Small fabricators and job shops cut brackets, gussets and panels from full 5 × 10 ft sheets, and lose days to hand cutting or to subcontractors. They need a CNC plasma cutting table that one operator can load by hoist and run from a screen beside it.

It stands in a dusty workshop with no fume duct, so sparks, slag and smoke must be kept down at the table. Cut parts tip up, and a torch that strikes one must survive. The torch's lead must not drag over the work. An arm must not be crushed between moving and fixed parts.

The buyer brings a plasma source with an 85 A machine torch: 35 mm barrel, with a 32 pitch rack along it. The screen has a VESA 100 back, and the shop's waste hose takes G3/4.

We are steel fabricators and plan 100 tables a year. No machine of ours can mill a welded frame of this length.

| Need | Target or limit |
|---|---|
| Area cut | 1,524 × 3,048 mm |
| Heaviest plate | 463 kg, 12.7 mm thick |
| Travel speed, level / vertical | 508 / 83 mm/s |
| Pull of torch lead | 2 kg |
| Commanded step, level | 0.02 mm or finer |
| Cut outline | ±0.5 mm |
| Nozzle lifts clear of thickest plate | at least 110 mm |
| Side force at nozzle before it gives way | at most 60 N |
| Height of sheet | 750 to 1,000 mm |
| Floor space, loose leads apart | 4.2 × 3.3 m |
| Ceiling | 3.5 m |
| Mass, dry | at most 1,000 kg |
| Supply | 230 V, 10 A; 800 W |
| Build cost, without plasma source | €8,000 |

## Design

**What has to move**

Either the plate moves or the torch does. A moving 3,048 mm plate sweeps over 6 m of floor, and I have 4.2 m. So the plate lies still and a gantry carries the torch over it: the gantry runs along the table, a carriage runs across the beam, and a screw lifts the torch.

With no fume duct, I put water under the sheet. About 67 mm of it in a 5.6 m² pan weighs 380 kg. The bed therefore carries 463 kg of plate, 380 kg of water and about 310 kg of pan and slats, 11.3 kN in all. Five cross bearers of 50 × 80 × 3 tube stand 600 mm apart, so each takes about 2 kN. Even if all of it came down in the middle of the 1.61 m span, that is 2,000 × 1.61 / 4 = 805 N m, or about 50 MPa. The pan floor is 2 mm sheet. A 5 mm floor would add 134 kg and bring the estimated 850 kg to 984 kg, which leaves nothing for error.

The slats are flat strips, 2.5 × 70 mm, 50 mm apart. Each is sprung to a 9.8 m radius in three offset slots. The bow holds it without fasteners, and a straight cut across the table can't follow one slat from end to end. Slats and holders stay bare because part of the cutting current returns through them to a tab under the pan.

**Straight rails on a frame nobody can mill**

Ball rails along both sides would need milled seats 3.6 m long. Instead I weld a cold-drawn 20 × 70 bar into each 180 × 60 × 6 side channel and hang hardened track from the bar's top edge by a small shoulder. The drawn edge sets the height, and the track joints have no step. The channels open outward, so track and rack lie under the rim, out of most of the slag.

Two guided sides would bind as the gauge wanders. Only the right truck has V wheels. The left runs on flat wheels and can float 3 mm each way. Two ball bearings under each bar, set by eccentric bushes, keep each truck from lifting.

The beam is a 70 mm aluminium extrusion, 1,760 mm long. A 70 × 70 × 3 steel tube weighs about the same and is about a fifth stiffer, but its wall is too thin for the rail and end screws. With 14 kg of carriage, torch and lead at mid-span the beam sinks 137 × 1,760³ / (48 × 69,000 × 1.44 million) = 0.16 mm, which the torch height control takes up. Its ends are milled square, which our machines can do at this length, and dowelled to 12 mm truck plates.

**Pushing it without twisting it**

I want 2 m/s². One motor on the right would have to pull the far end along: half the gantry and the whole carriage, 33 kg, need 66 N at 1.67 m. Over a 212 mm wheelbase that puts 520 N sideways on the V wheels. So each truck has its own motor, pinion and rack.

A pinion straight on the motor moves 84.8 mm a turn, or 0.042 mm a step at 2,000 steps. That is too coarse. Geared servos would do it, but the cost target rules them out. A 3 mm pitch belt, 18 to 60 teeth, gives 25.4 mm a turn and steps of 0.013 mm. A 1.9 N m NEMA 23 stepper then gives 1.9 × 3.33 / 0.0135 = 469 N, about 420 N after losses, and an estimated 155 N at 508 mm/s. The busier truck needs 66 N and the carriage 28 N, plus friction. The same drive serves all three places.

Each drive case swings on an 18 mm post, and a spring presses the pinion into the rack. The spring gives 190 N at 98 mm from the pivot. Less the drive's own weight, that leaves about 334 N at the pinion, 48 mm out. At 420 N the teeth push back with 420 × (0.364 + 13.5 / 48) = 271 N, so they stay in mesh.

On the trucks the pinion's middle overhangs the shaft's shoulder by 52 mm. Peak drive and mesh force together reach about 617 N, which is 190 MPa in the 12 mm journal, reversed every turn and before the notch is counted. Those two shafts are 42CrMo4 with a 0.3 mm fillet. The carriage's shorter one is C45, with a sharp shoulder. Notch fatigue must still be worked out for both kinds.

For the lift, a Tr12 × 6 screw turns at 830 rpm for 83 mm/s. Torch, slide and lead weigh about 53 N against an estimated 400 N available. The slide runs on two 12 mm rods in ball bushes. I leave out a brake: screw friction and the motor's detent are to hold the load.

**When the torch meets a tipped part**

A float with 8 mm of travel carries the torch, and its switch trips after 1 mm, so the table can feel the sheet. In front of it six magnets pull a steel disc onto three balls. At about 60 N each, the disc lets go at 360 × 13.5 / 218 = 22 N when the nozzle is pushed forward and 360 × 27 / 177 = 55 N when it is pushed back, weight left out. Pushed sideways, the balls must climb out of their seats. At a slope of 45° that would take 360 × 27 / 204 = 48 N, and a friction of 0.15 would make it 48 × 1.15 / 0.85 = 65 N, which is over the limit. So the seats slope at 30°, which takes 48 × 0.727 / 0.913 = 38 N. Their mouths are 8.35 mm wide, which keeps the disc 0.2 mm clear of the magnets. A switch sees it leave and a steel lanyard catches it. The torch's own rack winds through the holder by a handwheel.

**Keeping leads off the work**

The torch lead hangs from a boom on a post at the left. The boom turns 50° each way, and a light spring swings its tip away from the torch so that the loop stays high. With the torch parked at the near left, the boom lies beside the bed and leaves the hoist free. The post stands 126 mm from the gantry's cover, so an arm has room. It also carries the console.

Four motor cables and a sensor cable run in a drag chain beside the table. Those for the carriage go on through the hollow beam and a second chain. The electrics sit in a cabinet between the legs. The stop button and the cabinet's door switch both act through a safety relay, which drops motor power and torch start.

**Making and building 100 a year**

No press tool pays at this number. Frame parts are sawn or laser cut and welded, covers are folded, and milling is kept for pieces with bored seats, pockets or square joints. Frame and cabinet are welded and painted first, with the rail bars masked. Electrics, tracks, racks and pan follow. The gantry is built on a bench and rolled on from the far end, and then the rollers are set and the end stops fitted. Lifter, drives, chains, covers, torch, post and console come last. A small window in each drive case lets the fitter lead the belt over the motor's pulley after the lid is on.

**Check against the brief**

- Area: met in two runs. In the first, the torch can't enter a patch of about 80 × 140 mm at the near end, because the work clamp and its lead lie there. The lead has about 220 mm of slack, laid in a bow on the cross ties. So the operator can shift the magnetic clamp 200 mm sideways, 60 mm more than the patch's longer side, and cut the patch in a second run. The torch covers 3,053 mm between the limit switches, and 1,534 mm from home switch to far buffer. Lengthwise only 5 mm is spare, so the sheet must be laid square.
- Plate of 463 kg: met at rest, with about 50 MPa in the bearers and an estimated 150 MPa in the slat holders, which are only 21 mm deep under their slots, against a yield of 235 MPa. The shock of landing has yet to be worked out for the holders.
- Loading by hoist: to be tested. The parked gantry covers about 0.3 m of a full sheet, which must pass under the beam, or the rails must grow.
- Speeds and the 2 kg lead: met on estimated motor force: 66 + 20 N plus friction of 155 N level, 53 of 400 N vertical. Motors have no encoders, so a stall loses position.
- Step: met, 0.013 of 0.02 mm.
- Outline ±0.5 mm: to be tested. It depends on how straight the right bar stays after welding, so each must be measured and straightened.
- Lift: met, about 120 mm (at least 110) over 12.7 mm plate where the home switch trips.
- Breakaway: to be tested. Calculation gives 22 to 55 N forward and back, and 38 N sideways with a friction of 0.15. The lead's 2 kg pull, 238 mm above the disc's middle, counts as 20 × 238 / 204 = 23 N at the nozzle, and without friction the seats hold only 48 × 0.577 = 28 N, so the test must also show that the torch stays on. Pulled backward, the lead takes 20 × 224.5 = 4,490 of the 360 × 13.5 = 4,860 N mm that hold the disc. That is too close, so the lead must be tied to the lifter.
- Sheet height: met, slat tops at 871 mm (750 to 1,000).
- Floor space: met, about 3.8 × 2.95 m, or 3.25 m wide with the cabinet door up, within 4.2 × 3.3 m.
- Ceiling: met, about 3.12 of 3.5 m.
- Mass: met on an estimate of 850 kg, of 1,000.
- Supply: met for 230 V behind a 10 A breaker. The 800 W aren't shown: ratings add up to 600 + 108 + 65 = 773 W before losses, so the draw must be measured.
- Torch, screen and drain: met, with a 35 mm sleeve, a module 0.8 pinion within 1% of the rack's pitch, a VESA 100 plate and a G3/4 valve.
- Arm room: met at the post, 126 mm where ISO 13854 asks for 120. Missed at the ends of the beam, where the lifter comes within 42 mm of the truck plate and the cross drive passes 20 mm over the right plate's edge. Soft safety edges on the lifter's sides and the drive's end must cut motor power through the safety relay, over added cores in the sensor cables, and a test at full speed must show that the carriage stops before it crushes an arm. I still have to work out how thick an edge fits into the 42 mm, and what brakes the carriage, since a stepper without power hardly does.
- Smoke and sparks: to be tested.
- Dust: to be tested. The cabinet has a seal and filters, but racks and lead screw lie open and may need wipers.
- Cost: not costed; the parts must be priced against €8,000. Belts, steppers and the unmilled frame serve it.

Three weak spots remain. The lead's loop is estimated to clear the thickest plate by only about 6 mm, so keeping it off the work is still to be tested; if it touches, the post must be taller. Holding the lift without a brake needs a test, since the screw's lead angle is 10°; if it sinks, a brake must be added. And the gantry must be run clear before the cabinet door is opened.

The model that follows has no safety edges and no tie for the lead yet. I won't release it until they are designed, the open sums are done, and they, the ball seats and all else to be tested have passed.

design.py (build123d, millimetres) builds the pieces and their assembly, and ends with product, the parts list, where each made piece names the folder of its shop programs. Its other words: bodies: what moves as one, the first standing still; joins: how the copies of a body hold; joints: a tree, each at 0 in the pose drawn; stops: copies that meet at the end of a range; loops: pins that close a linkage; couples: gears, screws, belts and cables; springs: their two ends; cables: drawn only; order: each copy with the way it comes from, and how far; show: about six seconds of the product at work; carries: the load of its use; yearly: how many are made in a year; spec: the ratings, loads, sizes and flows of such a product; drives: what moves each axis; tools: tool points with their payload. Part 1 of 6:

FILE: design.py
"""Gantry CNC plasma cutting table for 5 x 10 ft sheet: x across the bed, y along it, z up."""

import math
from collections import namedtuple
from functools import cache
from itertools import accumulate, cycle

from build123d import *


X, Y, Z = Vector(1, 0, 0), Vector(0, 1, 0), Vector(0, 0, 1)
STAND = (Align.CENTER, Align.CENTER, Align.MIN)
HANG = (Align.CENTER, Align.CENTER, Align.MAX)
SIDES = (1, -1)  # right and left, or far and near

# Threads and standard parts
PITCH = {3: 0.5, 4: 0.7, 5: 0.8, 6: 1, 8: 1.25, 10: 1.5, 16: 2}
CLEAR = {3: 3.4, 4: 4.5, 5: 5.5, 6: 6.6, 8: 9, 10: 11}
CAP_HEAD = {3: (5.5, 2.5), 4: (7, 3), 5: (8.5, 4), 6: (10, 5), 8: (13, 6)}  # ISO 4762: diameter, key
BUTTON_HEAD = {3: (5.7, 2), 4: (7.6, 2.5), 5: (9.5, 3), 6: (10.5, 4), 8: (14, 5)}  # ISO 7380: diameter, key
HEXAGON = {4: 7, 5: 8, 6: 10, 8: 13, 10: 16, 16: 24}  # across flats
SUNK_HEAD = 2.24  # ISO 10642: head over thread diameter
SMALL_WASHER, BOLT_WASHER, SHAFT_WASHER = (5.3, 10, 1), (10.5, 20, 2), (5.3, 15, 1.2)  # ISO 7089 and 7093
AXLE_WASHER, PIVOT_WASHER = (6.4, 14, 3), (8.4, 23, 4)  # thick and hardened
CAM_WASHER, FOOT_WASHER, SWIVEL_WASHER = (4.3, 12, 1.6), (8.4, 18, 4), (10.5, 38, 4)  # thick: each bridges a wide hole
LEAD_IN, SHIM, SET_SCREW_L, TRIM = 0.5, 1, 4, 1

# Frame
HALF_W, BED_Z = 865, 880
HALF_L = 1860
RIM_W, RIM_H, RIM_T = 75, 100, 4  # the pan drops in with 11 to spare all round
CHANNEL_H, CHANNEL_W, CHANNEL_T = 180, 60, 6
CHANNEL_LOW = BED_Z - RIM_T - CHANNEL_H
WEB_X, WEB_Y = HALF_W - CHANNEL_W, HALF_L - CHANNEL_W
TUBE, TUBE_T = 70, 3
LEG_X, END_LEG_Y, MID_LEG_Y = HALF_W - TUBE / 2, HALF_L - TUBE / 2, 575
LEG_YS = (-END_LEG_Y, -MID_LEG_Y, MID_LEG_Y, END_LEG_Y)
FOOT_PLATE_Z, FOOT_PLATE_T = 44, 20
FOOT_D, FOOT_H, FOOT_STUD, FOOT_NUT_H = 75, 35, 80, 8
LEG_L = CHANNEL_LOW - FOOT_PLATE_Z - FOOT_PLATE_T
TIE_Z = 170
BAY_Y = (END_LEG_Y + MID_LEG_Y) / 2
END_TIE_L, MID_TIE_L, CROSS_TIE_L = END_LEG_Y - MID_LEG_Y - TUBE, 2 * MID_LEG_Y - TUBE, 2 * LEG_X - TUBE
BEARER_W, BEARER_H, BEARER_PITCH = 50, 80, 600
TRAY_W, TRAY_H, TRAY_T, TRAY_Z = 90, 35, 3, 527
TRAY_END_Y = 565
TRAY_L = HALF_L + TRAY_END_Y
TRAY_END_L = 125

# Pan and bed
PAN_X, PAN_Y, PAN_Z = HALF_W - RIM_W, HALF_L - RIM_W, BED_Z - RIM_H
FLOOR_W, FLOOR_L, FLOOR_T = 2 * (PAN_X + RIM_T), 2 * (PAN_Y + RIM_T) / 3, 2
DRAIN_AT, DRAIN_L = (600, -450), 130
DRAIN_D, DRAIN_PITCH, DRAIN_BORE, DRAIN_THREAD = 26.44, 1.814, 20, 14  # G3/4
TAB_AT, TAB_W, TAB_H, CABLE_LUG_T, CABLE_LUG_L = (-600, 1500), 120, 60, 3, 60  # the star point, bare and greased
TAB_LUG_XS, TAB_EARTH_X = (0, -38), 38  # work lead, work clamp; earth wire
WORK_CLAMP_AT, WORK_CLAMP, WORK_CLAMP_H, WORK_CLAMP_TAIL = (-700, -1440), 50, 45, 55
WORK_LEAD_BOW = (-50, -200)  # the clamp's lead lies loose on the cross ties, with 220 of slack for shifting the clamp
SLAT_T, SLAT_H, SLAT_TOP, SLAT_PITCH, SLATS = 2.5, 70, 871, 50, 70
SLAT_R, SLAT_ARC = 9800, 9.1  # flat strip, sprung to this bow between the slots
HOLDER_T, HOLDER_H, HOLDER_X, HOLDER_SLOT = 3, 60, 700, 3.2
HOLDER_L = SLATS * SLAT_PITCH / 2
SLAT_BOW = SLAT_R - math.sqrt(SLAT_R**2 - HOLDER_X**2)
MID_HOLDER_Y = -SLAT_BOW / 2 - 0.3  # each slat presses on one wall of its three slots
SIDE_HOLDER_Y = -MID_HOLDER_Y - HOLDER_T / 2 * HOLDER_X / SLAT_R
SHEET_W, SHEET_L, SHEET_T, SHEET_Y = 1574, 2680, 3, -150

# Rail bar, V track and rack
BAR_T, BAR_H, BAR_L, BAR_Z = 20, 70, 3600, 797
BAR_X = WEB_X + CHANNEL_T + BAR_T
TRACK_T, TRACK_H, TRACK_TOP, TRACK_SCREW_DROP = 4.75, 16, 837, 11  # size 2 V track, 90 degrees
TRACK_SHOULDER = 0.8  # hangs on the cold-drawn bar's top edge: no step at the joint, and parallel to the rollers' face
TRACK_PITCH, TRACK_SCREWS, TRACK_JOINT_Y = 84, 21, 20
TRACK_L = TRACK_PITCH * TRACK_SCREWS
TRACK_YS = (TRACK_JOINT_Y + TRACK_L / 2, TRACK_JOINT_Y - TRACK_L / 2)
MODULE, PRESSURE_ANGLE, BACKLASH = 1.5, 20, 0.06
TOOTH = math.pi * MODULE
RACK, LONG_RACK_L, CROSS_RACK_L, RACK_BACK_Z, RACK_PITCH, RACK_SCREW_UP = 20, 3204, 1602, 811, 200, 8
PINION_TEETH, PINION_W = 18, 18
PINION_R = MODULE * PINION_TEETH / 2
RACK_TO_PINION = RACK - MODULE + PINION_R
END_STOP_W, END_STOP_H, END_STOP_L, END_STOP_PITCH = 40, 20, 24, 20  # a finger has 25 between stop and truck plate
END_FLAG_LEAD = 20  # a second block trips the limit switch 26 before the buffer lands

# Gantry; places on a truck are (along y, up) from the middle of its lower edge
GANTRY_RANGE = (-2540, 565)  # 3053 between the limit switches
TRUCK_X, TRUCK_Y, TRUCK_Z, TRUCK_T = 880, 1090, 708, 12
TRUCK_HALF, TRUCK_H, TRUCK_SLOPE = 118, 415, 104
WHEEL_D, WHEEL_W, WHEEL_R, WHEEL_BORE, WHEEL_HUB = 30.7, 11.1, 12.7, 9.53, 15  # size 2 V wheel
WHEEL_X, WHEEL_U, WHEEL_V = BAR_X - TRACK_SHOULDER + TRACK_T / 2, 106, TRACK_TOP + WHEEL_R - TRUCK_Z
BEARINGS = {6000: (10, 15.1, 26, 8), 6001: (12, 17.1, 28, 8), 6006: (30, 38, 55, 13), 608: (8, 12.5, 22, 7), 626: (6, 10.2, 19, 6)}  # bore, inner ring, outside, width
ROLLER_BORE, _, ROLLER_D, ROLLER_W = BEARINGS[6000]
ROLLER_V = BAR_Z - BAR_H / 2 - ROLLER_D / 2 - TRUCK_Z
ECCENTRIC_D, ECCENTRIC_THROW, ECCENTRIC_FLATS, ECCENTRIC_HEAD = 14, 1, 17, 6  # turned and locked from outside the truck
AXLE_D, AXLE_NOSE, AXLE_PILOT, AXLE_PILOT_L = 20, 14, 10, 6
WHEEL_POST_L, ROLLER_POST_L = TRUCK_X - WHEEL_X - WHEEL_W / 2, 50
PINION_UV = (-32, RACK_BACK_Z - RACK_TO_PINION - TRUCK_Z)
PINION_WAY, CABLE_WAY = 34, 40
RACK_Y = TRUCK_Y + PINION_UV[0] - 205 * TOOTH
STOP_W, STOP_T, STOP_L, STOP_END, STOP_SCREWS = 20, 15, 48, 8, (18, 32)
BUFFER_T, BUFFER_L, BUFFER_END, BUFFER_SCREWS = 25, 53, 10, (18, 35)
TRUCK_BLOCK_T, TRUCK_BLOCK_L, TRUCK_BLOCK_REACH, TRUCK_BLOCK_SCREWS = 45, 60, 33, (17, 39)
Rubber = namedtuple("Rubber", "d h screw stud")
BUMPER, BUFFER = Rubber(12, 8, 4, 8), Rubber(20, 25, 6, 18)
TRUCK_BUFFER = Rubber(25, 30, 6, 18)  # takes 5 J, half the gantry at full speed with its motor pushing, at 37% squeeze
BUMPER_REACH, BUFFER_REACH, TRUCK_BUFFER_REACH = (STOP_W / 2 + rubber.h for rubber in (BUMPER, BUFFER, TRUCK_BUFFER))
TRUCK_STOP_U, TRUCK_STOP_V, TRUCK_SWITCH_V = 60, 68, 97  # the buffers run under the rack
SWITCH_L, LONG_SWITCH_L, SENSE_GAP = 30, 50, 1  # M8 x 1 inductive switches
TRUCK_SWITCH_IN = TRUCK_X - BAR_X - END_STOP_L - SENSE_GAP
BOX_W, BOX_L, BOX_H, BOX_PITCH, BOX_UV = 30, 70, 18, 60, (-30, 200)  # sensor box
BEAM, BEAM_U, BEAM_V, BEAM_BOLTS = 70, 70, 357, 52
BEAM_Y, BEAM_Z = TRUCK_Y + BEAM_U, TRUCK_Z + BEAM_V
BEAM_TOP = BEAM_Z + BEAM / 2
BEAM_VOID = [(31, -9), (31, 9), (15, 25), (-15, 25), (-31, 9), (-31, -9), (-9, -31), (9, -31)]
BEAM_WALL, BEAM_EXITS = 4, (780, 750, 720)  # cable holes in the rear wall
BEAM_DOWELS = [(-17, -30), (17, 30)]  # in each milled end
BEAM_TRAY_W, BEAM_TRAY_H, BEAM_TRAY_T, BEAM_TRAY_L, BEAM_TRAY_PITCH, BEAM_TRAY_SCREW_UP = 110, 25, 3, 1740, 400, 12
ANGLE_LEG, ANGLE_T, ANGLE_L, ANGLE_UV, ANGLE_SCREW_UP = 50, 5, 34, (57, -25), 38  # chain bracket

# End covers
COVER_T, COVER_R, COVER_X = 2, 2, 1003
COVER_DROP, COVER_KNEE, COVER_SHOULDER = 2, 178, 313
COVER_FACET, COVER_ROOF = 50, 48  # degrees of bend
COVER_SCREW_VS = (173, 279)
BULGE_UV, BULGE_W, BULGE_H, BULGE_DEPTH, BULGE_ANGLE = (31, 86), 116, 122, 23, 51
WINDOW_W, WINDOW_H = 128, 130  # for the motor's tail
SEAM, RELIEF = 0.3, 1

# Ball guides: rail width, waist, height, hole pitch, screw; block top, gap, width, length, steel length, hole pitches, thread depth
Guide = namedtuple("Guide", "w waist h pitch screw top gap block_w block_l steel_l along across deep")
BEAM_GUIDE = Guide(20, 14.6, 17.5, 60, 5, 30, 4.6, 44, 92, 65, 50, 32, 6)  # size 20, long block
FLOAT_GUIDE = Guide(12, 10, 8, 25, 3, 13, 3, 27, 45.4, 32.4, 20, 20, 3.5)  # miniature 12
BEAM_RAIL_L, BEAM_RAIL_AHEAD, BEAM_RAIL_SINK = 1640, 23, 8.5
FLOAT_RAIL_L, FLOAT_RAIL_SINK, FLOAT_RAIL_UP = 74, 4.5, 40

# Belt drive, three alike: the pinion's axis is z, the plate that carries it ends at z = 0
CASE_W, CASE_H, CASE_BACK, CASE_FRONT, CASE_R, CASE_LIFT = 76, 39, -62, 126, 5, 1
CASE_FLOOR, CASE_ROOM_R, CASE_NOSE_R, LID_T = 11, 33, 16, 10
PIVOT_X, PIVOT_D, PIVOT_COLLAR_D, PIVOT_PLAY = -48, 18, 25, 0.2  # the post bears 25 N m when the motor stalls
PIVOT_L = CASE_LIFT + CASE_H + LID_T + PIVOT_PLAY
PIVOT_PILOT, PIVOT_PILOT_L = 12, 8
LID_SCREW_XS, LID_SCREW_Y = (-40, 48), 31
DOWEL_XYS, DOWEL_D, DOWEL_L, DOWEL_IN = [(90, 32), (-24, -32)], 4, 12, 7
BELT_COVER_W, BELT_COVER_H, BELT_COVER_T, BELT_COVER_BOLTS = 62, 30, 2, 48  # over the window to the small pulley
SHAFT_D, _, SEAT_D, SEAT_W = BEARINGS[6001]
SEAT_LIP_D, SHANK_D, JOURNAL_L = 24, 16, 43.5
SHOULDER_Z = CASE_LIFT + CASE_FLOOR - SEAT_W
LONG_REACH, SHORT_REACH = 61, 44  # from the shaft's shoulder to the pinion's end; the long one leaves the left truck room to float
SHOULDER_R = 0.3  # the corner of a 6001 bearing's bore, ISO 15
KEY, KEY_L, KEY_DEPTH, KEY_AT = 4, 14, 2.5, 22  # DIN 6885
BELT_PITCH, BELT_TEETH, BELT_W, BELT_LAND, BELT_BACK = 3, 100, 15, 0.38, 0.8  # 3GT, for the stalled motor's 221 N
BIG_TEETH, SMALL_TEETH, BELT_CENTRES = 60, 18, 89.24
PULLEY_HUB_L, PULLEY_FLANGE, PULLEY_FACE = 7.3, 1.2, 16.3
PULLEY_MID = PULLEY_HUB_L + PULLEY_FLANGE + PULLEY_FACE / 2
BIG_R, SMALL_R = (teeth * BELT_PITCH / math.tau for teeth in (BIG_TEETH, SMALL_TEETH))
BELT_LEAN = math.asin((BIG_R - SMALL_R) / BELT_CENTRES)
BELT_RUN = BELT_CENTRES * math.cos(BELT_LEAN)
Spring = namedtuple("Spring", "wire outer coils free fitted")
MESH_SPRING = Spring(2, 12, 6, 31, 24)  # 190 N keep the pinion in mesh to 520 N of drive
FLOAT_SPRING = Spring(0.7, 9, 7, 26, 20)
SPRING_X, SPRING_Z, SPRING_GAP, SPRING_POCKET = 50, 15, 2, 13
SPRING_BLOCK_W, SPRING_BLOCK_L, SPRING_BLOCK_H, SPRING_BLOCK_PITCH = 40, 27, 26, 28
SWING = 0.95  # degrees until the case meets the spring block

# NEMA 23 motors
MOTOR, MOTOR_BOLTS, MOTOR_PILOT, MOTOR_FLANGE = 56.4, 47.14, 38.1, 5
MOTOR_SHAFT_D, MOTOR_SHAFT_L, MOTOR_FLAT = 8, 21, 3.5
TRAVEL_MOTOR_L, LIFT_MOTOR_L, MOTOR_PLUG_BACK, MOTOR_PLUG_H = 76, 100, 12, 4
PILOT_SEAT = MOTOR_PILOT + 0.1
PILOT_ROOM, MOTOR_SLIDE = 38.5, (-3, 1.5)  # a travel motor slides in to take the belt, and out to tension it
NUT_WAY_W, NUT_WAY_PAST, NUT_WAY_DEPTH = 7.2, 1.5, 5  # keeps an M4 nut from turning

# Carriage and lifter; x and y are measured from the lead screw
CARRIAGE_X, CARRIAGE_HALF = 29 * TOOTH, 770
SCREW_Y, LIFT_RANGE, FLOAT_TRAVEL = 1077, (-12, 138), 8
LIFTER_W, BACK_Y, BACK_T, BACK_Z, BACK_H = 135, 22, 10, 1031, 297
LIFTER_FRONT, LIFTER_REAR = -42, BACK_Y + BACK_T
TOP_T, BOTTOM_T, PLATE_R, GUARD_BOLTS = 16, 10, 2, 52
PLATE_SCREW_XS = (-58, -38, 38, 58)
CARRIAGE_Z, CARRIAGE_T = BEAM_TOP + BEAM_GUIDE.top, 12
BLOCK_Y = BEAM_Y - BEAM_RAIL_AHEAD - SCREW_Y
CROSS_PINION_Y = BEAM_Y + BEAM / 2 - RACK + RACK_TO_PINION - SCREW_Y
CARRIAGE_WAIST, CARRIAGE_TAB_X, CARRIAGE_LEFT, CARRIAGE_RIGHT, CARRIAGE_REAR = 165, 17, -77, 72, 225
CARRIAGE_SCREW_XS = (-40, -13, 13, 40)
STOP_BAR_L, STOP_BAR_W, STOP_BAR_H, STOP_BAR_Y, STOP_BAR_PITCH = 90, 12, 25, 90, 72
RIB_L, RIB_H, RIB_LAND, RIB_FOOT_SCREWS, RIB_BACK_SCREWS = 56, 80, 22, (16, 42), (35, 65)
CROSS_HOME_XY, LIFT_HOME_XZ, LIFT_STOP_X, LEAD_WAY_XZ, LIFT_BOX_XZ = (-68, 43), (50, 255), -45, (18, 278), (-35, 200)
ROD_D, ROD_X, ROD_SEAT = 12, 50, 4
ROD_L = BACK_H + 2 * ROD_SEAT
BUSH_D, BUSH_L, BUSH_PLAY = 21, 30, 0.03  # LM12UU in H7 seats
MOUNT_W, MOUNT_H, MOUNT_FLOOR, MOUNT_LIP_D, MOUNT_R = 58, 43, 4, 18, 3
SCREW_D, SCREW_LEAD, SCREW_NECK_L, SCREW_END_D, SCREW_END_L = 12, 6, 13, 6, 13  # Tr12 x 6 P3
COUPLING_D, COUPLING_L, COUPLING_UP = 20, 25, 8
NUT_D, NUT_L, NUT_FLANGE, NUT_BOLTS = 18, 18, 5, 28
SLIDE_T, SLIDE_H, SADDLE_W, SADDLE_H = 36, 112, 65, 80
SLIDE_Z = BACK_Z - LIFT_RANGE[0]
BRACKET_W, BRACKET_T, BRACKET_FRONT, BRACKET_BOLTS, SWITCH_WAY_Y = 64, 10, -51, 50, -21
FLOAT_W, FLOAT_H, FLOAT_T, FLOAT_WEB, FLOAT_WAY = 80, 70, 31, 20, 60
FLOAT_FACE = -SLIDE_T / 2 - FLOAT_GUIDE.top - FLOAT_WEB
FLOAT_Z = SLIDE_Z + SADDLE_H - FLOAT_TRAVEL - FLOAT_H / 2
HANGER_X, HANGER_D, HANGER_L, HANGER_POCKET = -26, 6, 30, 10  # ISO 7379
HANGER_Y, HANGER_SINK = FLOAT_FACE + FLOAT_WEB / 2, HANGER_L - BRACKET_T - FLOAT_TRAVEL
FLOAT_SCREW_SINK, FLOAT_SCREW_BORE = 7, 6.5
MAGNET_D, MAGNET_H, MAGNET_R, MAGNET_PROUD = 15, 8, 25, 0.5
BALL_D, BALL_R, BALL_SUNK, BALL_CONE, BALL_SLOPE = 8, 27, 1.5, 8.35, math.radians(30)  # at 45 degrees the torch would hold to 65 N sideways
BALL_CONE_DEPTH = BALL_CONE / 2 * math.tan(BALL_SLOPE)
DISC_GAP = BALL_D / 2 / math.cos(BALL_SLOPE) - BALL_CONE_DEPTH - BALL_SUNK  # the balls carry the disc 0.2 clear of the magnets
BREAKAWAY_D, BREAKAWAY_L, BREAKAWAY_GAP, BREAKAWAY_LEAD = 6.5, 15, 1.5, 12.5  # in the middle: 0.7 of lift there drops it
LEAD_GROOVE_X, LEAD_GROOVE_W, LEAD_GROOVE_DEPTH = 19, 7, 9
FEELER_W, FEELER_H, FEELER_T, FEELER_L, FEELER_REACH = 30, 60, 5, 18, 21  # carries the float switch
FEELER_TOP, FEELER_SCREWS = 64, (38, 52)  # over the float block's middle; below that top
DISC_D, DISC_NOSE_D, DISC_T, DISC_RIM = 66, 48, 14, 8
TORCH_D, TORCH_Y, TORCH_GAP = 35, -100, 1.6
TORCH_TIP = SLAT_TOP + SHEET_T + TORCH_GAP
NOZZLE_H, TORCH_CAP_H, TORCH_H, BOOT_H, BOOT_R, BOOT_ARC, BOOT_TURN = 18, 60, 358, 32, 64, 55, -135
BOOT_D, BOOT_RIB_PITCH, TORCH_SEAM = 37, 7, 125
TORCH_RACK_W, TORCH_RACK_OUT, TORCH_RACK_L, TORCH_RACK_Z = 6, 6, 198, 240
HOLDER_MODULE, HOLDER_TEETH, HOLDER_FACE = 0.8, 18, 10  # for the torch's 32 pitch rack
HOLDER_R = HOLDER_MODULE * HOLDER_TEETH / 2
SPINDLE_D, SPINDLE_TAIL, SPINDLE_PIN, SPINDLE_PIN_UP = 10, 16, 3, 5
SPINDLE_Y = HOLDER_MODULE - TORCH_D / 2 - TORCH_RACK_OUT - HOLDER_R
CLAMP_W, CLAMP_H, CLAMP_BAND, CLAMP_D, CLAMP_FRONT, CLAMP_SLIT, CLAMP_R = 50, 80, 32, 44, -44, 7, 3
CLAMP_BACK = FLOAT_FACE - DISC_GAP - DISC_T - TORCH_Y
CLAMP_BOLTS, THUMB_SCREW_L = 30, 10
BLOCK_TETHER_YZ, CLAMP_TETHER_YZ = (-20, -12), (24, -9)
TETHER_LEAN, TETHER_SLACK, TETHER_BEND = 30, 25, 12  # the block's eye leans forward, so that the lanyard passes the lifter's bottom plate
BARREL_D, BARREL_L, KNOB_D, KNOB_H = 25, 20, 55, 20
BARREL_SPIGOT, BARREL_SPIGOT_L, KNOB_BORE_L, KNOB_PIN_L = 17, 18, 15, 22
FRICTION_WASHER, FRICTION_SQUEEZE = (10.2, 18, 2), 0.2  # 0.3 N m hold the torch while its thumb screw is slack
KNOB_UP = BARREL_SPIGOT_L + BARREL_L + FRICTION_WASHER[2] - FRICTION_SQUEEZE
SPINDLE_L = BARREL_SPIGOT_L + BARREL_L + KNOB_BORE_L

# Cable chains: series 25 x 38, 46 mm pitch; u runs from the fixed end toward the bend
LINK_PITCH, LINK_W, LINK_H, LINK_INSIDE, LINK_PIN, LINK_BAR_W, LINK_BAR_T = 46, 54, 35, 39, 10, 18, 4
LINK_FOOT_L, LINK_SCREWS, LINK_TURN, LINK_BACK_TURN = 30, (23, 39), 49, 4  # R55 lets the loop close up under the truck at the near end
Chain = namedtuple("Chain", "name links turn last_heading end_u end_v")
LONG_CHAIN_X, LONG_CHAIN_Y = 916, 80  # 12 clear of the door
LONG_CHAIN_Z = TRAY_Z + TRAY_T + LINK_H / 2
LONG_CHAIN = Chain("long link", 40, 35, 177, LONG_CHAIN_Y - (TRUCK_Y + ANGLE_UV[0] - sum(LINK_SCREWS) / 2), TRUCK_Z + ANGLE_UV[1] - LINK_H / 2 - LONG_CHAIN_Z)
CROSS_CHAIN_X, CROSS_CHAIN_Y, CROSS_CHAIN_PIN = -10, 1275, 5
CROSS_CHAIN_Z = BEAM_Z - BEAM / 2 + BEAM_TRAY_T + LINK_H / 2
CROSS_CHAIN = Chain("cross link", 26, 31, 203, CROSS_CHAIN_X - CARRIAGE_X - CROSS_CHAIN_PIN, CARRIAGE_Z - LINK_H / 2 - CROSS_CHAIN_Z)
CABLE_D, CABLE_PITCH = 7, 7.5
GROMMET_D, GROMMET_BORE, POST_GROMMET_D, POST_GROMMET_BORE = 16, 8, 22, 18  # a plug passes the bare hole, and a slit grommet follows it
TRAY_WAYS = [(LONG_CHAIN_X + (k - 2) * CABLE_PITCH, 380 + 22 * k) for k in range(5)]

# Cabinet
SHEET_METAL, SHEET_R = 1.5, 1.5
CABINET_DEPTH = 300
CABINET_LOW = TIE_Z + TUBE / 2
CABINET_H, CABINET_Z = CHANNEL_LOW - CABINET_LOW, (CHANNEL_LOW + CABINET_LOW) / 2
CABINET_X, SHELL_L = HALF_W - CABINET_DEPTH, END_TIE_L - 2 * SHEET_METAL
DOOR_L, DOOR_H, DOOR_T, DOOR_Y, DOOR_Z, DOOR_LAP = 1110, 456, 12, 1170, 460, 20
HINGE_D, HINGE_PITCH = 14, 450
HINGE_X, HINGE_Z, DOOR_SWING = HALF_W + HINGE_D / 2, DOOR_Z + (DOOR_H + HINGE_D) / 2 + SHEET_METAL, 85.5
WELD_LUG_L, WELD_LUG_W, WELD_LUG_T, WELD_LUG_REACH = 35, 25, 12, 25
STRUT_L, STRUT_TUBE, STRUT_TUBE_L, STRUT_ROD, STRUT_ROD_L, STRUT_END, STRUT_EYE, STRUT_EYE_T = 185, 15, 90, 6, 78, 16, 12, 6
STRUT_SPAN, STRUT_DROPS, STRUT_PIN_L = 1038, (58, 188), 10  # two gas springs hold the door open, and shut it past centre
SPRING_POST_L = HINGE_Z - STRUT_DROPS[1] + WELD_LUG_W / 2 - CABINET_LOW - SHEET_METAL  # takes a spring's thrust down to the frame
DOOR_RIB_L, DOOR_RIB_H = 360, 8
SEAL_W, SEAL_WALL, SEAL_LAND, SEAL_SQUEEZE = 12, 1.5, 2, 1.2
LOCK_Z, LOCK_D, LOCK_CORE, LOCK_SQUARE, CAM_L, CAM_W, CAM_T = 290, 16, 10, 7, 50, 18, 3  # quarter-turn lock
LOCK_GRIP = DOOR_T + SHEET_METAL
DOOR_SWITCH_YZ, DOOR_SWITCH_D, DOOR_SWITCH_L, DOOR_SWITCH_GAP, DOOR_SWITCH_TAB = (1655, 270), 12, 50, 2, 40
EARTH_Y, POST_EARTH_Z, CONSOLE_EARTH_Z = 1520, 300, 1700
HANDLE_L, HANDLE_OUT, HANDLE_W, HANDLE_T, HANDLE_FOOT, HANDLE_BOLTS, HANDLE_Z = 115, 54, 35, 3, 22, 140, 256
VENT_D, VENT_BOLTS, VENT_AT, FAN, FAN_T, FILTER_T = 116, 105, (125, 140), 120, 25, 10
ENTRY_W, ENTRY_H, ENTRY_T, ENTRY_PITCH, ENTRY_BOLTS, ENTRY_AT = 120, 50, 8, 22, (136, 40), (120, -20)
MAIN_SWITCH_AT, MAIN_SWITCH, BUTTON_HOLE, RESET_HOLE = (33, 190), (48, 60, 56), 22.3, 16.2  # the main switch stands 640 over the floor

# Electronics plate; places are (along y, up) from its middle
PANEL_L, PANEL_H, PANEL_T, PANEL_Z, PANEL_POST, PANEL_BOLTS = 900, 380, 4, 450, 25, (870, 350)
DUCT_L, DUCT, DUCT_T, DUCT_PITCH, DUCT_SLOT = 840, 60, 2, 20, 11
Unit = namedtuple("Unit", "at size holes screw")
DRIVERS = [Unit((u, 120), (34, 100, 75), [(-10, -55), (-10, 55)], 4) for u in (-368, -308, -248, -188)]
CONTROLLER = Unit((-40, 120), (150, 100, 32), [(-70, -55), (70, 55)], 4)
HEIGHT_CONTROL = Unit((320, 120), (100, 100, 36), [(-45, -55), (45, 55)], 4)
MOTOR_SUPPLY = Unit((-300, -112), (225, 124, 41), [(u, v) for u in (-75, 75) for v in (-25, 25)], 4)
LOGIC_SUPPLY = Unit((-40, -112), (129, 97, 30), [(u, v) for u in (-52.5, 52.5) for v in (-38.5, 38.5)], 3)
SHUNT = Unit((-142, -112), (50, 100, 30), [(-20, -55), (20, 55)], 4)
BOARD = Unit((160, 110), (150, 80, 1.6), [(u, v) for u in (-70, 0, 70) for v in (-35, 35)], 3)
BOARD_TERMINALS = {"power": -58, "sensors": -21, "signals": 19, "safety": 40, "torch": 58}
DIN_RAIL = Unit((250, -110), (300, 35, 7.5), [(-140, 0), (140, 0)], 4)
WIRE_DUCT = Unit((0, 0), (DUCT_L, DUCT, DUCT), [(-390, 0), (10, 0), (390, 0)], 4)
UNIT_FLANGE, UNIT_PLUG, BOARD_POST, EARTH_AT = 3, 8, 10, (420, -70)
DIN_H, DIN_DEPTH = 84, 70
DIN_UNITS = {"Terminal row": (160, 76), "Breaker": (230, 36), "Contactor": (290, 45), "Safety relay": (350, 45)}  # place, width

# Post and boom
POST, POST_X, POST_Y = 60, -1186, 1508  # an arm has 126 between post and left cover
POST_LOW, POST_TOP = 120, 2900
POST_ZS = (TIE_Z, 550)  # an arm passes between the upper outrigger and the left truck
PAD_L, PAD_T, PAD_BOLTS = 150, 8, 110
POST_SEAT_L, POST_SEAT_H, POST_SEAT_T = 190, 56, 12
OUTRIGGER_L = -HALF_W - POST_SEAT_T - PAD_T - POST_X - POST / 2
CAP, CAP_BOLTS, CAP_WAY, BOOM_L, BOOM_ANGLE, BOOM_SWING = 150, 86, 44, 1860, -51, 50  # it swings clear of the bed for loading
SWIVEL, SWIVEL_H, SWIVEL_LIP_D, SWIVEL_NECK_D, SWIVEL_NECK_L = 110, 70, 49, 37, 25
SWIVEL_PIN_D, _, SWIVEL_SEAT_D, SWIVEL_SEAT_W = BEARINGS[6006]
SWIVEL_SPACER_D, SWIVEL_SPACER_T, SWIVEL_SPACER_L = 35, 2, SWIVEL_H - 2 * SWIVEL_SEAT_W
BOOM_STOP_R, BOOM_STOP_D, BOOM_STOP_L, BOOM_STOP_IN = 45, 16, 55, 23
BOOM_SPRING = Spring(1.5, 12, 95.25, 160, 280)  # 2.5 N m swing the boom away from the torch, and so keep the lead's loop off the work
LEAD_SADDLE_R, LEAD_SADDLE_ARC, LEAD_SADDLE_HOOP = 80, 120, 70
CONDUIT_D, CONDUIT_T, CONDUIT_R, CONDUIT_BEND, CONDUIT_X, CONDUIT_GAP = 32, 2, 100, 35, 560, 60  # from cabinet to post
CONDUIT_Z = TIE_Z + (TUBE + CONDUIT_D) / 2
CONDUIT = [(CONDUIT_X, END_LEG_Y), (-CONDUIT_X, END_LEG_Y), (-CONDUIT_X - (END_LEG_Y - POST_Y) / math.tan(math.radians(CONDUIT_BEND)), POST_Y),
           (POST_X + POST / 2 + CONDUIT_GAP, POST_Y)]
HOOP_D, HOOP_R, HOOP_LEG, POST_HOOPS, BOOM_HOOPS = 6, 33, 56, (500, 2450), (300, 900, 1500)
CLIP_LEGS, CLIP_RISE, CLIP_REACH, CLIP_BACK = 2.2, 12.8, 17.5, 12
LEAD_D, LEAD_STILL = 20, 7
LEAD_HANG = [(0, 105, 2500), (30, 205, 2015), (45, 235, 1865), (50, 260, 1690), (35, 280, 1495), (35, 310, 1295), (50, 350, 1150),
             (90, 410, 1045), (135, 500, 980), (160, 605, 1045), (165, 675, 1150), (155, 750, 1250), (110, 890, 1322)]

# Console; its own x and y are measured from the pole
ARM_Z, ARM_W, ARM_H, ARM_T, ARM_L = 1600, 30, 50, 2, 450
LUG_W, LUG_H, LUG_T, ARM_PLATE_T, LUG_SCREWS = 30, 156, 6, 10, (-60, -38, 38, 60)
ARM_Y, ARM_END = POST_Y - POST / 2 + 2 * LUG_T + ARM_PLATE_T + ARM_W / 2, POST_X - POST / 2 - 4 - ARM_L
POLE, POLE_X, POLE_Y, POLE_LOW, POLE_L, CONSOLE_TURN = 40, -1593, 1242, 1530, 478, 10
FOREARM_L = (ARM_Y - ARM_W / 2 - POLE_Y) / math.cos(math.radians(CONSOLE_TURN)) - POLE / 2
YOKE_W, YOKE_LEG_W, YOKE_T, YOKE_KNEE_Z, YOKE_RISE, YOKE_HEAD, YOKE_LEG = 160, 40, 8, 1505, 175, 160, 290
SCREEN_LEAN, DESK_SLOPE, VESA, VESA_UP = 8, 16, 100, 96  # VESA 100, M4
PC_W, PC_H, PC_T, PC_HUMP = 480, 368, 28, 32
GLASS_W, GLASS_H, GLASS_UP = 448, 256, 22
DESK_W, DESK_L, DESK_T, DESK_LIP, DESK_KERB, DESK_SHIFT, DESK_START = 630, 262, 3, 22, 15, -30, 70
KEYBOARD_W, KEYBOARD_L, KEYBOARD_H, KEYBOARD_AT, KEY_PITCH = 390, 140, 12, (15, -135), 19
STOP_BUTTON_AT, STOP_BOX, RESET_AT, RESET_NUT_H = (270, -62), (72, 72, 62), (-275, -50), 4
PLUGS = {"Mains plug": (641, 2100, 38, 70), "Plasma control plug": (720, 2100, 30, 70),
         "Torch plug": (POST_X, 1800, 50, 120), "Work lead plug": (TAB_AT[0], 1900, 32, 90)}  # x, y, diameter, length

# Drilled holes: mouth, direction, drill and its full depth, then what follows the drill
Bore = namedtuple("Bore", "at along d depth sink tap tap_depth pitch ream", defaults=(0, 0, 0, 0, False))


def drilled(d, depth, along, spots, sink=0):
    return [Bore(Vector(p), along, d, depth, sink) for p in spots]


def sunk(m, depth, along, spots):
    """Clearance holes for ISO 10642 heads."""
    return drilled(CLEAR[m], depth, along, spots, SUNK_HEAD * m)


def tapped(m, depth, along, spots, pitch=None):
    pitch = pitch or PITCH[m]
    return [Bore(Vector(p), along, round(m - pitch + 0.01, 1), depth + 2 * pitch, 0, m, depth, pitch) for p in spots]


def tapped_through(m, wall, along, spots, pitch=None):
    return tapped(m, wall + 2 * (pitch or PITCH[m]), along, spots, pitch)


def reamed(d, depth, along, spots):
    return [Bore(Vector(p), along, d, depth, d + 2 * LEAD_IN, ream=True) for p in spots]


def row(count, pitch, middle=0):
    return [middle + (k - (count - 1) / 2) * pitch for k in range(count)]


def square(w, h, z=0, middle=(0, 0)):
    return [(x, y, z) for x in row(2, w, middle[0]) for y in row(2, h, middle[1])]


def polar(r, degrees):
    return r * math.cos(math.radians(degrees)), r * math.sin(math.radians(degrees))


def unit_spots(unit, z=0):
    return [(unit.at[0] + u, unit.at[1] + v, z) for u, v in unit.holes]


FOOT_HOLES = tapped_through(16, FOOT_PLATE_T, Z, [(0, 0, 0)])
POST_SEAT_HOLES = tapped_through(10, POST_SEAT_T, Z, [(x, 0) for x in row(2, PAD_BOLTS)])
END_STOP_YZS = [(TRUCK_Y + end + s * (TRUCK_STOP_U + TRUCK_BUFFER_REACH + END_STOP_W / 2 - lead), TRUCK_Z + v)
                for lead, v in ((0, TRUCK_STOP_V), (END_FLAG_LEAD, TRUCK_SWITCH_V)) for s, end in zip((-1, 1), GANTRY_RANGE)]
BAR_TRACK_HOLES = tapped(4, 10, -X, [(0, y, TRACK_TOP - TRACK_SCREW_DROP - BAR_Z) for mid in TRACK_YS for y in row(TRACK_SCREWS, TRACK_PITCH, mid)])
BAR_RACK_HOLES = tapped(5, 12, -X, [(0, y, RACK_BACK_Z - RACK_SCREW_UP - BAR_Z) for y in row(LONG_RACK_L // RACK_PITCH, RACK_PITCH, RACK_Y)])
BAR_STOP_HOLES = tapped_through(6, BAR_T, -X, [(0, y, z - BAR_Z) for mid, z in END_STOP_YZS for y in row(2, END_STOP_PITCH, mid)])
RIGHT_BAR_HOLES = BAR_TRACK_HOLES + BAR_RACK_HOLES + BAR_STOP_HOLES
LEFT_BAR_HOLES = [h._replace(along=X) for h in RIGHT_BAR_HOLES]
RACK_HOLES = {length: sunk(5, RACK, -Y, [(x, RACK, RACK_SCREW_UP) for x in row(length // RACK_PITCH, RACK_PITCH)]) for length in (LONG_RACK_L, CROSS_RACK_L)}
END_STOP_HOLES = sunk(6, END_STOP_L, -Z, [(x, 0, END_STOP_L) for x in row(2, END_STOP_PITCH)])
TRAY_X, TRAY_Y = HALF_W + TRAY_W / 2, TRAY_END_Y - TRAY_L / 2
TRAY_HOLES = (drilled(CLEAR[4], TRAY_T, -Y, [(TRAY_X - LONG_CHAIN_X, TRAY_T, LONG_CHAIN_Y + LINK_PITCH - s - TRAY_Y) for s in LINK_SCREWS])
              + drilled(GROMMET_D, TRAY_T, -Y, [(TRAY_X - x, TRAY_T, y - TRAY_Y) for x, y in TRAY_WAYS]))

STOP_SCREW_HOLES = sunk(5, STOP_T, -Z, [(0, y, STOP_T) for y in STOP_SCREWS])
STOP_HOLES = STOP_SCREW_HOLES + tapped_through(BUMPER.screw, STOP_W, -X, [(STOP_W / 2, 0, STOP_T / 2)])
BUFFER_SCREW_HOLES = sunk(5, BUFFER_T, -Z, [(0, y, BUFFER_T) for y in BUFFER_SCREWS])
BUFFER_HOLES = BUFFER_SCREW_HOLES + tapped_through(BUFFER.screw, STOP_W, -X, [(STOP_W / 2, 0, BUFFER_T / 2)])
TRUCK_BLOCK_SCREW_HOLES = sunk(8, TRUCK_BLOCK_T, -Z, [(0, y, TRUCK_BLOCK_T) for y in TRUCK_BLOCK_SCREWS])
TRUCK_BLOCK_HOLES = TRUCK_BLOCK_SCREW_HOLES + tapped_through(TRUCK_BUFFER.screw, STOP_W, -X, [(STOP_W / 2, 0, TRUCK_BLOCK_REACH)])
SPRING_BLOCK_Y = CASE_W / 2 + SPRING_GAP + SPRING_BLOCK_L / 2
TRUCK_EDGE_HOLES = [h for s in SIDES for h in tapped(4, 10, X * -s, [(s * TRUCK_HALF, v, TRUCK_T / 2) for v in COVER_SCREW_VS])]
TRUCK_HOLES = (drilled(CLEAR[8], TRUCK_T, Z, square(BEAM_BOLTS, BEAM_BOLTS, 0, (BEAM_U, BEAM_V)))
               + [h._replace(sink=0) for h in reamed(AXLE_PILOT, TRUCK_T, Z, [(s * WHEEL_U, WHEEL_V) for s in SIDES])]
               + [h._replace(sink=0) for h in reamed(ECCENTRIC_D, TRUCK_T, Z, [(s * WHEEL_U, ROLLER_V) for s in SIDES])]
               + reamed(DOWEL_D + 0.03, TRUCK_T, Z, [(BEAM_U + u, BEAM_V + v) for u, v in BEAM_DOWELS])
               + [h._replace(sink=0) for h in reamed(PIVOT_PILOT, TRUCK_T, Z, [(PINION_UV[0] + PIVOT_X, PINION_UV[1])])]
               + tapped_through(8, TRUCK_T, Z, [(s * WHEEL_U, TRUCK_SWITCH_V) for s in SIDES], pitch=1)
               + tapped_through(8, TRUCK_T, Z, [(s * TRUCK_STOP_U, TRUCK_STOP_V - v) for s in SIDES for v in TRUCK_BLOCK_SCREWS])
               + tapped_through(5, TRUCK_T, Z, [(u, PINION_UV[1] - SPRING_BLOCK_Y) for u in row(2, SPRING_BLOCK_PITCH, PINION_UV[0] + SPRING_X)])
               + tapped_through(5, TRUCK_T, Z, [(u, ANGLE_UV[1] + ANGLE_SCREW_UP) for u in row(2, LINK_SCREWS[1] - LINK_SCREWS[0], ANGLE_UV[0])])
               + tapped_through(4, TRUCK_T, Z, [(BOX_UV[0], v) for v in row(2, BOX_PITCH, BOX_UV[1])])
               + TRUCK_EDGE_HOLES)
ANGLE_SCREW_HOLES = drilled(CLEAR[5], ANGLE_T, -X, [(ANGLE_T, ANGLE_SCREW_UP, z) for z in row(2, LINK_SCREWS[1] - LINK_SCREWS[0])])
ANGLE_HOLES = ANGLE_SCREW_HOLES + tapped_through(4, ANGLE_T, Y, [(LONG_CHAIN_X - TRUCK_X - TRUCK_T, 0, h.at.Z) for h in ANGLE_SCREW_HOLES])

BEAM_RAIL_XS = row(BEAM_RAIL_L // BEAM_GUIDE.pitch + 1, BEAM_GUIDE.pitch)
CROSS_STOP_X, CROSS_STOP_Y = CARRIAGE_HALF + STOP_BAR_L / 2 + BUFFER_REACH, 9
FLAG_X, FLAG_UP = -842, 46  # the home flag stands clear of the ball block while the buffer is squeezed
BEAM_END_HOLES = [h for s in SIDES for h in tapped(8, 21, X * -s, [(s * TRUCK_X, y, z) for y, z, _ in square(BEAM_BOLTS, BEAM_BOLTS)])]
BEAM_DOWEL_HOLES = [h for s in SIDES for h in reamed(DOWEL_D - 0.02, DOWEL_IN + 1, X * -s, [(s * TRUCK_X, y, z) for y, z in BEAM_DOWELS])]
BEAM_RAIL_HOLES = tapped(5, 13, -Z, [(x, -BEAM_RAIL_AHEAD, BEAM / 2) for x in BEAM_RAIL_XS])
BEAM_TRAY_SCREW_HOLES = tapped(5, 11, -Y, [(x, BEAM / 2, BEAM_TRAY_SCREW_UP - BEAM / 2) for x in row(5, BEAM_TRAY_PITCH)])
BEAM_HOLES = (BEAM_END_HOLES + BEAM_DOWEL_HOLES + BEAM_RAIL_HOLES + BEAM_TRAY_SCREW_HOLES
              + tapped(5, 12, -Z, [(x, BEAM / 2 - RACK + RACK_SCREW_UP, BEAM / 2) for x in row(CROSS_RACK_L // RACK_PITCH, RACK_PITCH)])
              + tapped(5, 12, -Z, [(s * CROSS_STOP_X, CROSS_STOP_Y - v, BEAM / 2) for s in SIDES for v in BUFFER_SCREWS])
              + tapped(5, 12, Y, [(FLAG_X, -BEAM / 2, FLAG_UP - v) for v in STOP_SCREWS])
              + drilled(GROMMET_D, 2 * BEAM_WALL, -Y, [(x, BEAM / 2, 0) for x in BEAM_EXITS]))
BEAM_TRAY_HOLES = (drilled(CLEAR[5], BEAM_TRAY_T, Y, [(h.at.X, 0, BEAM_TRAY_SCREW_UP) for h in BEAM_TRAY_SCREW_HOLES])
                   + drilled(CLEAR[4], BEAM_TRAY_T, -Z, [(CROSS_CHAIN_X + LINK_PITCH - s, CROSS_CHAIN_Y - BEAM_Y - BEAM / 2, BEAM_TRAY_T) for s in LINK_SCREWS]))

LID_SCREW_XYS = [(x, s * LID_SCREW_Y) for x in LID_SCREW_XS for s in SIDES]
CASE_HOLES = (tapped(4, 12, -Z, [(*p, CASE_H) for p in LID_SCREW_XYS]) + reamed(PIVOT_D, CASE_H, -Z, [(PIVOT_X, 0, CASE_H)])
              + reamed(DOWEL_D - 0.02, DOWEL_IN + 1, -Z, [(*p, CASE_H) for p in DOWEL_XYS]))
CASE_END_HOLES = tapped(4, 10, -X, [(CASE_FRONT, y, CASE_H - BELT_COVER_H / 2) for y in row(2, BELT_COVER_BOLTS)])
LID_HOLES = drilled(CLEAR[4], LID_T, Z, LID_SCREW_XYS) + reamed(PIVOT_D, LID_T, Z, [(PIVOT_X, 0)]) + reamed(DOWEL_D + 0.03, 6, Z, DOWEL_XYS)
MOTOR_SCREW_XYS = [p[:2] for p in square(MOTOR_BOLTS, MOTOR_BOLTS, 0, (BELT_CENTRES, 0))]
SHAFT_HOLES = tapped(5, 11, -Z, [(0, 0, JOURNAL_L)])
SPRING_BLOCK_HOLES = drilled(CLEAR[5], SPRING_BLOCK_H, -Y, [(x, SPRING_BLOCK_H - SPRING_Z, SPRING_BLOCK_L / 2) for x in row(2, SPRING_BLOCK_PITCH)])

CARRIAGE_BLOCK_HOLES = drilled(CLEAR[5], CARRIAGE_T, -Z, square(BEAM_GUIDE.along, BEAM_GUIDE.across, CARRIAGE_T, (0, BLOCK_Y)))
CARRIAGE_RIB_HOLES = sunk(5, CARRIAGE_T, Z, [(0, LIFTER_REAR + y) for y in RIB_FOOT_SCREWS])
CARRIAGE_BAR_HOLES = sunk(5, CARRIAGE_T, -Z, [(x, STOP_BAR_Y, CARRIAGE_T) for x in row(2, STOP_BAR_PITCH)])
STOP_BAR_HOLES = tapped(5, 15, -Z, [(x, 0) for x in row(2, STOP_BAR_PITCH)])

CARRIAGE_HOLES = (CARRIAGE_BLOCK_HOLES + CARRIAGE_RIB_HOLES + CARRIAGE_BAR_HOLES
                  + reamed(PIVOT_PILOT, CARRIAGE_T, -Z, [(PIVOT_X, CROSS_PINION_Y, CARRIAGE_T)]) + tapped_through(8, CARRIAGE_T, Z, [CROSS_HOME_XY], pitch=1)
                  + tapped_through(5, CARRIAGE_T, Z, [(x, CROSS_PINION_Y + SPRING_BLOCK_Y) for x in row(2, SPRING_BLOCK_PITCH, SPRING_X)])
                  + tapped_through(4, CARRIAGE_T, Z, [(CROSS_CHAIN_PIN + s, CROSS_CHAIN_Y - SCREW_Y) for s in LINK_SCREWS])
                  + tapped(5, 12, Y, [(x, LIFTER_REAR, CARRIAGE_T / 2) for x in CARRIAGE_SCREW_XS]))
RIB_HOLES = tapped(5, 15, Y, [(x, 0, CARRIAGE_T / 2) for x in RIB_FOOT_SCREWS]) + tapped(5, 12, X, [(0, y, CARRIAGE_T / 2) for y in RIB_BACK_SCREWS])
DECK_UP = CARRIAGE_Z + CARRIAGE_T - BACK_Z
LIFT_STOP_UP = SLIDE_Z + SLIDE_H + LIFT_RANGE[1] + BUMPER_REACH - BACK_Z
BACK_SCREW_HOLES = sunk(5, BACK_T, -Z, [(x, DECK_UP - CARRIAGE_T / 2, BACK_T) for x in CARRIAGE_SCREW_XS] + [(0, DECK_UP + y, BACK_T) for y in RIB_BACK_SCREWS])
BACK_HOLES = (BACK_SCREW_HOLES + tapped_through(8, BACK_T, Z, [LIFT_HOME_XZ], pitch=1) + drilled(GROMMET_D, BACK_T, Z, [LEAD_WAY_XZ])
              + tapped_through(5, BACK_T, Z, [(LIFT_STOP_X + x, LIFT_STOP_UP) for x in STOP_SCREWS])
              + tapped_through(4, BACK_T, Z, [(LIFT_BOX_XZ[0], y) for y in row(2, BOX_PITCH, LIFT_BOX_XZ[1])])
              + tapped(5, 12, Y, [(x, 0, BACK_T / 2) for x in PLATE_SCREW_XS]) + tapped(5, 12, -Y, [(x, BACK_H, BACK_T / 2) for x in PLATE_SCREW_XS]))
PLATE_SCREW_XYS = [(x, BACK_Y + BACK_T / 2) for x in PLATE_SCREW_XS] + [(s * ROD_X, 0) for s in SIDES]
BOTTOM_HOLES = drilled(CLEAR[5], BOTTOM_T, -Z, [(*p, BOTTOM_T) for p in PLATE_SCREW_XYS])
TOP_HOLES = drilled(CLEAR[5], TOP_T, -Z, [(*p, TOP_T) for p in PLATE_SCREW_XYS]) + tapped_through(5, TOP_T, -Z, square(MOTOR_BOLTS, MOTOR_BOLTS, TOP_T))
TOP_HOLES += tapped(6, 12, Y, [(x, LIFTER_FRONT, TOP_T / 2) for x in row(2, GUARD_BOLTS)])
COUPLING_SCREW_UPS = (4, COUPLING_L - 4)
MOUNT_HOLES = (drilled(CLEAR[5], MOUNT_H, -Z, square(MOTOR_BOLTS, MOTOR_BOLTS, MOUNT_H))
               + drilled(8, 16, -Y, [(6.5, MOUNT_W / 2, COUPLING_UP + z) for z in COUPLING_SCREW_UPS]))  # key ways to the coupling
SLIDE_RAIL_HOLES = tapped(3, 6, Y, [(0, -SLIDE_T / 2, z) for z in row(3, FLOAT_GUIDE.pitch, FLOAT_RAIL_UP)])
SLIDE_NUT_HOLES = tapped(4, 12, -Z, [(x, 0, SADDLE_H) for x in row(2, NUT_BOLTS)])
SLIDE_BRACKET_HOLES = tapped(4, 12, -Z, [(x, 0, SADDLE_H) for x in row(2, BRACKET_BOLTS)])
SLIDE_GREASE_HOLES = tapped(6, 10, Y, [(s * ROD_X, -SLIDE_T / 2, SLIDE_H - BUSH_L - 4) for s in SIDES])  # for greasing the bushes
SLIDE_HOLES = (SLIDE_GREASE_HOLES + SLIDE_RAIL_HOLES + SLIDE_NUT_HOLES + SLIDE_BRACKET_HOLES + drilled(SCREW_D + 2, SADDLE_H, -Z, [(0, 0, SADDLE_H)])
               + reamed(BUSH_D, SLIDE_H, -Z, [(s * ROD_X, 0, SLIDE_H) for s in SIDES]))
BRACKET_HOLES = (drilled(CLEAR[4], BRACKET_T, Z, [(x, 0) for x in row(2, NUT_BOLTS) + row(2, BRACKET_BOLTS)])
                 + drilled(HANGER_D + 0.5, BRACKET_T, Z, [(HANGER_X, HANGER_Y)]))
MAGNET_XYS = [polar(MAGNET_R, a) for a in range(0, 360, 60)]
BALL_XYS = [polar(BALL_R, a) for a in range(30, 360, 120)]
FLOAT_SCREW_HOLES = drilled(CLEAR[3], FLOAT_WEB - FLOAT_SCREW_SINK, -Z, square(FLOAT_GUIDE.along, FLOAT_GUIDE.across, -FLOAT_SCREW_SINK))
FLOAT_HOLES = (FLOAT_SCREW_HOLES + drilled(BREAKAWAY_D + 0.1, FLOAT_WEB + 1, -Z, [(0, 0)])
               + tapped(5, 11, -Y, [(HANGER_X, FLOAT_H / 2 - HANGER_SINK, -FLOAT_WEB / 2)]))
SWITCH_LOCK_L = 30  # a set screw locks the breakaway switch
SWITCH_LOCK_HOLES = tapped(5, SWITCH_LOCK_L + 4, Y, [(0, -FLOAT_H / 2, -FLOAT_WEB / 2 + 1)])
FEELER_SEAT_HOLES = tapped(4, 9, -X, [(FLOAT_W / 2, FEELER_TOP - y, -FLOAT_WEB / 2) for y in FEELER_SCREWS])
FEELER_HOLES = drilled(CLEAR[4], FEELER_T, X, [(0, y) for y in FEELER_SCREWS]) + tapped_through(8, FEELER_T, Y, [(FEELER_REACH, 0)], pitch=1)
BLOCK_TETHER_HOLES, CLAMP_TETHER_HOLES = tapped(5, 12, -X, [(FLOAT_W / 2, *BLOCK_TETHER_YZ)]), tapped(5, 12, -X, [(CLAMP_W / 2, *CLAMP_TETHER_YZ)])
FLOAT_EDGE_HOLES = SWITCH_LOCK_HOLES + FEELER_SEAT_HOLES + BLOCK_TETHER_HOLES
DISC_SCREW_HOLES = sunk(5, DISC_T, Z, [(x, 0) for x in row(2, CLAMP_BOLTS)])
DISC_HOLES = DISC_SCREW_HOLES + drilled(BALL_D + 0.1, 3.75, Z, BALL_XYS)
CLAMP_JAW = (CLAMP_W - CLAMP_SLIT) / 2
CLAMP_HOLES = (tapped(5, 13, -Y, [(x, CLAMP_BACK, 0) for x in row(2, CLAMP_BOLTS)])
               + reamed(BARREL_SPIGOT, CLAMP_JAW + 1, X, [(-CLAMP_W / 2, SPINDLE_Y, 0)]) + reamed(SPINDLE_D, CLAMP_JAW + 1, -X, [(CLAMP_W / 2, SPINDLE_Y, 0)])
               + tapped_through(5, (CLAMP_W - TORCH_D) / 2 + LEAD_IN, -X, [(CLAMP_W / 2, 0, 0)]) + CLAMP_TETHER_HOLES)
SPINDLE_PIN_HOLES = drilled(SPINDLE_PIN, SPINDLE_D, -X, [(SPINDLE_D / 2, 0, KNOB_UP + SPINDLE_PIN_UP)])
SPINDLE_CENTRE_HOLES = drilled(2.5, 3, -Z, [(0, 0, SPINDLE_L)])

TOP_UNITS = [*DRIVERS, CONTROLLER, HEIGHT_CONTROL]
PANEL_HOLES = [h for unit in (*TOP_UNITS, SHUNT, BOARD, DIN_RAIL, WIRE_DUCT) for h in tapped_through(unit.screw, PANEL_T, -Z, unit_spots(unit))]
PANEL_HOLES += [h for unit in (MOTOR_SUPPLY, LOGIC_SUPPLY) for h in drilled(CLEAR[unit.screw], PANEL_T, -Z, unit_spots(unit))] + drilled(CLEAR[5], PANEL_T, -Z, [EARTH_AT])
POST_Z = (POST_LOW + POST_TOP) / 2
POST_HOLES = (drilled(POST_GROMMET_D, TUBE_T, X, [(-POST / 2, ARM_Y - POST_Y, ARM_Z - POST_Z)])
              + drilled(POST_GROMMET_D, TUBE_T, -X, [(POST / 2, 0, CONDUIT_Z - POST_Z)]))  # cable ways to arm and conduit
SWIVEL_BOLT_HOLES = tapped(10, 28, Z, square(CAP_BOLTS, CAP_BOLTS))
BOOM_STOP_XY, BOOM_STOP_SEAT = polar(BOOM_STOP_R, BOOM_ANGLE + 90), BOOM_STOP_D - 0.03
SWIVEL_SPRING_HOLES = tapped(5, 12, -Z, [(*polar(BOOM_STOP_R, BOOM_ANGLE - 90), SWIVEL_H)])
SWIVEL_PIN_HOLES = tapped(10, 18, -Z, [(0, 0, SWIVEL_H - LEAD_IN)])
TAB_HOLES = tapped_through(5, PAD_T, Z, [(TAB_EARTH_X, 0)])
BOOM_HOLES = tapped_through(5, TUBE_T, -Y, [(-CLIP_REACH, POST / 2, BOOM_L / 2 - CLIP_BACK)])
WELD_LUG_HOLES = tapped_through(5, WELD_LUG_T, -Z, [(0, 0)])
ARM_PLATE_HOLES = tapped_through(6, ARM_PLATE_T, Z, [(0, y) for y in LUG_SCREWS])


# Features that many pieces share


def frame(origin, z=Z, x=None):
    return Location(Plane(origin, x_dir=x, z_dir=z))


def turned(outline):
    """A solid of revolution about z from its (radius, z) corners."""
    with BuildPart() as piece:
        with BuildSketch(Plane.XZ):
            Polygon(*outline, align=None)
        revolve(axis=Axis.Z)
    return piece.part


@cache
def bore_shape(d, depth, sink, tap, tap_depth):
    mouth = (tap or d) / 2
    outline = [(0, 0), (sink / 2, 0), (mouth, sink / 2 - mouth)] if sink else [(0, 0), (mouth, 0)]
    if tap:
        outline += [(mouth, tap_depth), (d / 2, tap_depth)]
    return turned(outline + [(d / 2, depth), (0, depth + 0.3 * d)])


def drill(holes):
    """Takes the holes out of the piece that is being built."""
    if holes:
        add([frame(h.at, h.along) * bore_shape(h.d, h.depth, h.sink, h.tap, h.tap_depth) for h in holes], mode=Mode.SUBTRACT)


def seat(at, along, d, depth):
    """A flat-bottomed round seat with its lead-in."""
    add(frame(at, along) * turned([(0, 0), (d / 2 + LEAD_IN, 0), (d / 2, LEAD_IN), (d / 2, depth), (0, depth)]), mode=Mode.SUBTRACT)


def ring(bore, d, h):
    return turned([(bore / 2, 0), (d / 2, 0), (d / 2, h), (bore / 2, h)])


def tube(w, h, wall, length):
    with BuildPart() as piece:
        with BuildSketch():
            RectangleRounded(w, h, 2 * wall)
            RectangleRounded(w - 2 * wall, h - 2 * wall, wall, mode=Mode.SUBTRACT)
        extrude(amount=length / 2, both=True)
    return piece.part


def channel(w, h, wall, length):
    with BuildPart() as piece:
        with BuildSketch():
            Rectangle(w, h, align=(Align.CENTER, Align.MIN))
            with Locations((0, wall)):
                Rectangle(w - 2 * wall, h, align=(Align.CENTER, Align.MIN), mode=Mode.SUBTRACT)
        extrude(amount=length / 2, both=True)
    return piece.part


def angle_bar(w, h, wall, length):
    with BuildPart() as piece:
        with BuildSketch():
            Polygon((0, 0), (w, 0), (w, wall), (wall, wall), (wall, h), (0, h), align=None)
        extrude(amount=length / 2, both=True)
    return piece.part


def mitred(bar, half, outward):
    """A side of a frame: both ends cut at 45 degrees, longer toward outward."""
    with BuildPart() as piece:
        add(bar)
        for s in SIDES:
            split(bisect_by=Plane((0, 0, s * half), z_dir=Z * s - outward), keep=Keep.BOTTOM)
    return piece.part


def bent_strip(corners, t, r, width):
    """Sheet bent along x only; corners are the (y, z) of its middle surface."""
    with BuildPart() as piece:
        with BuildSketch(Plane.YZ):
            with BuildLine():
                FilletPolyline(*corners, radius=r + t / 2)
            trace(line_width=t)
        extrude(amount=width / 2, both=True)
    return piece.part
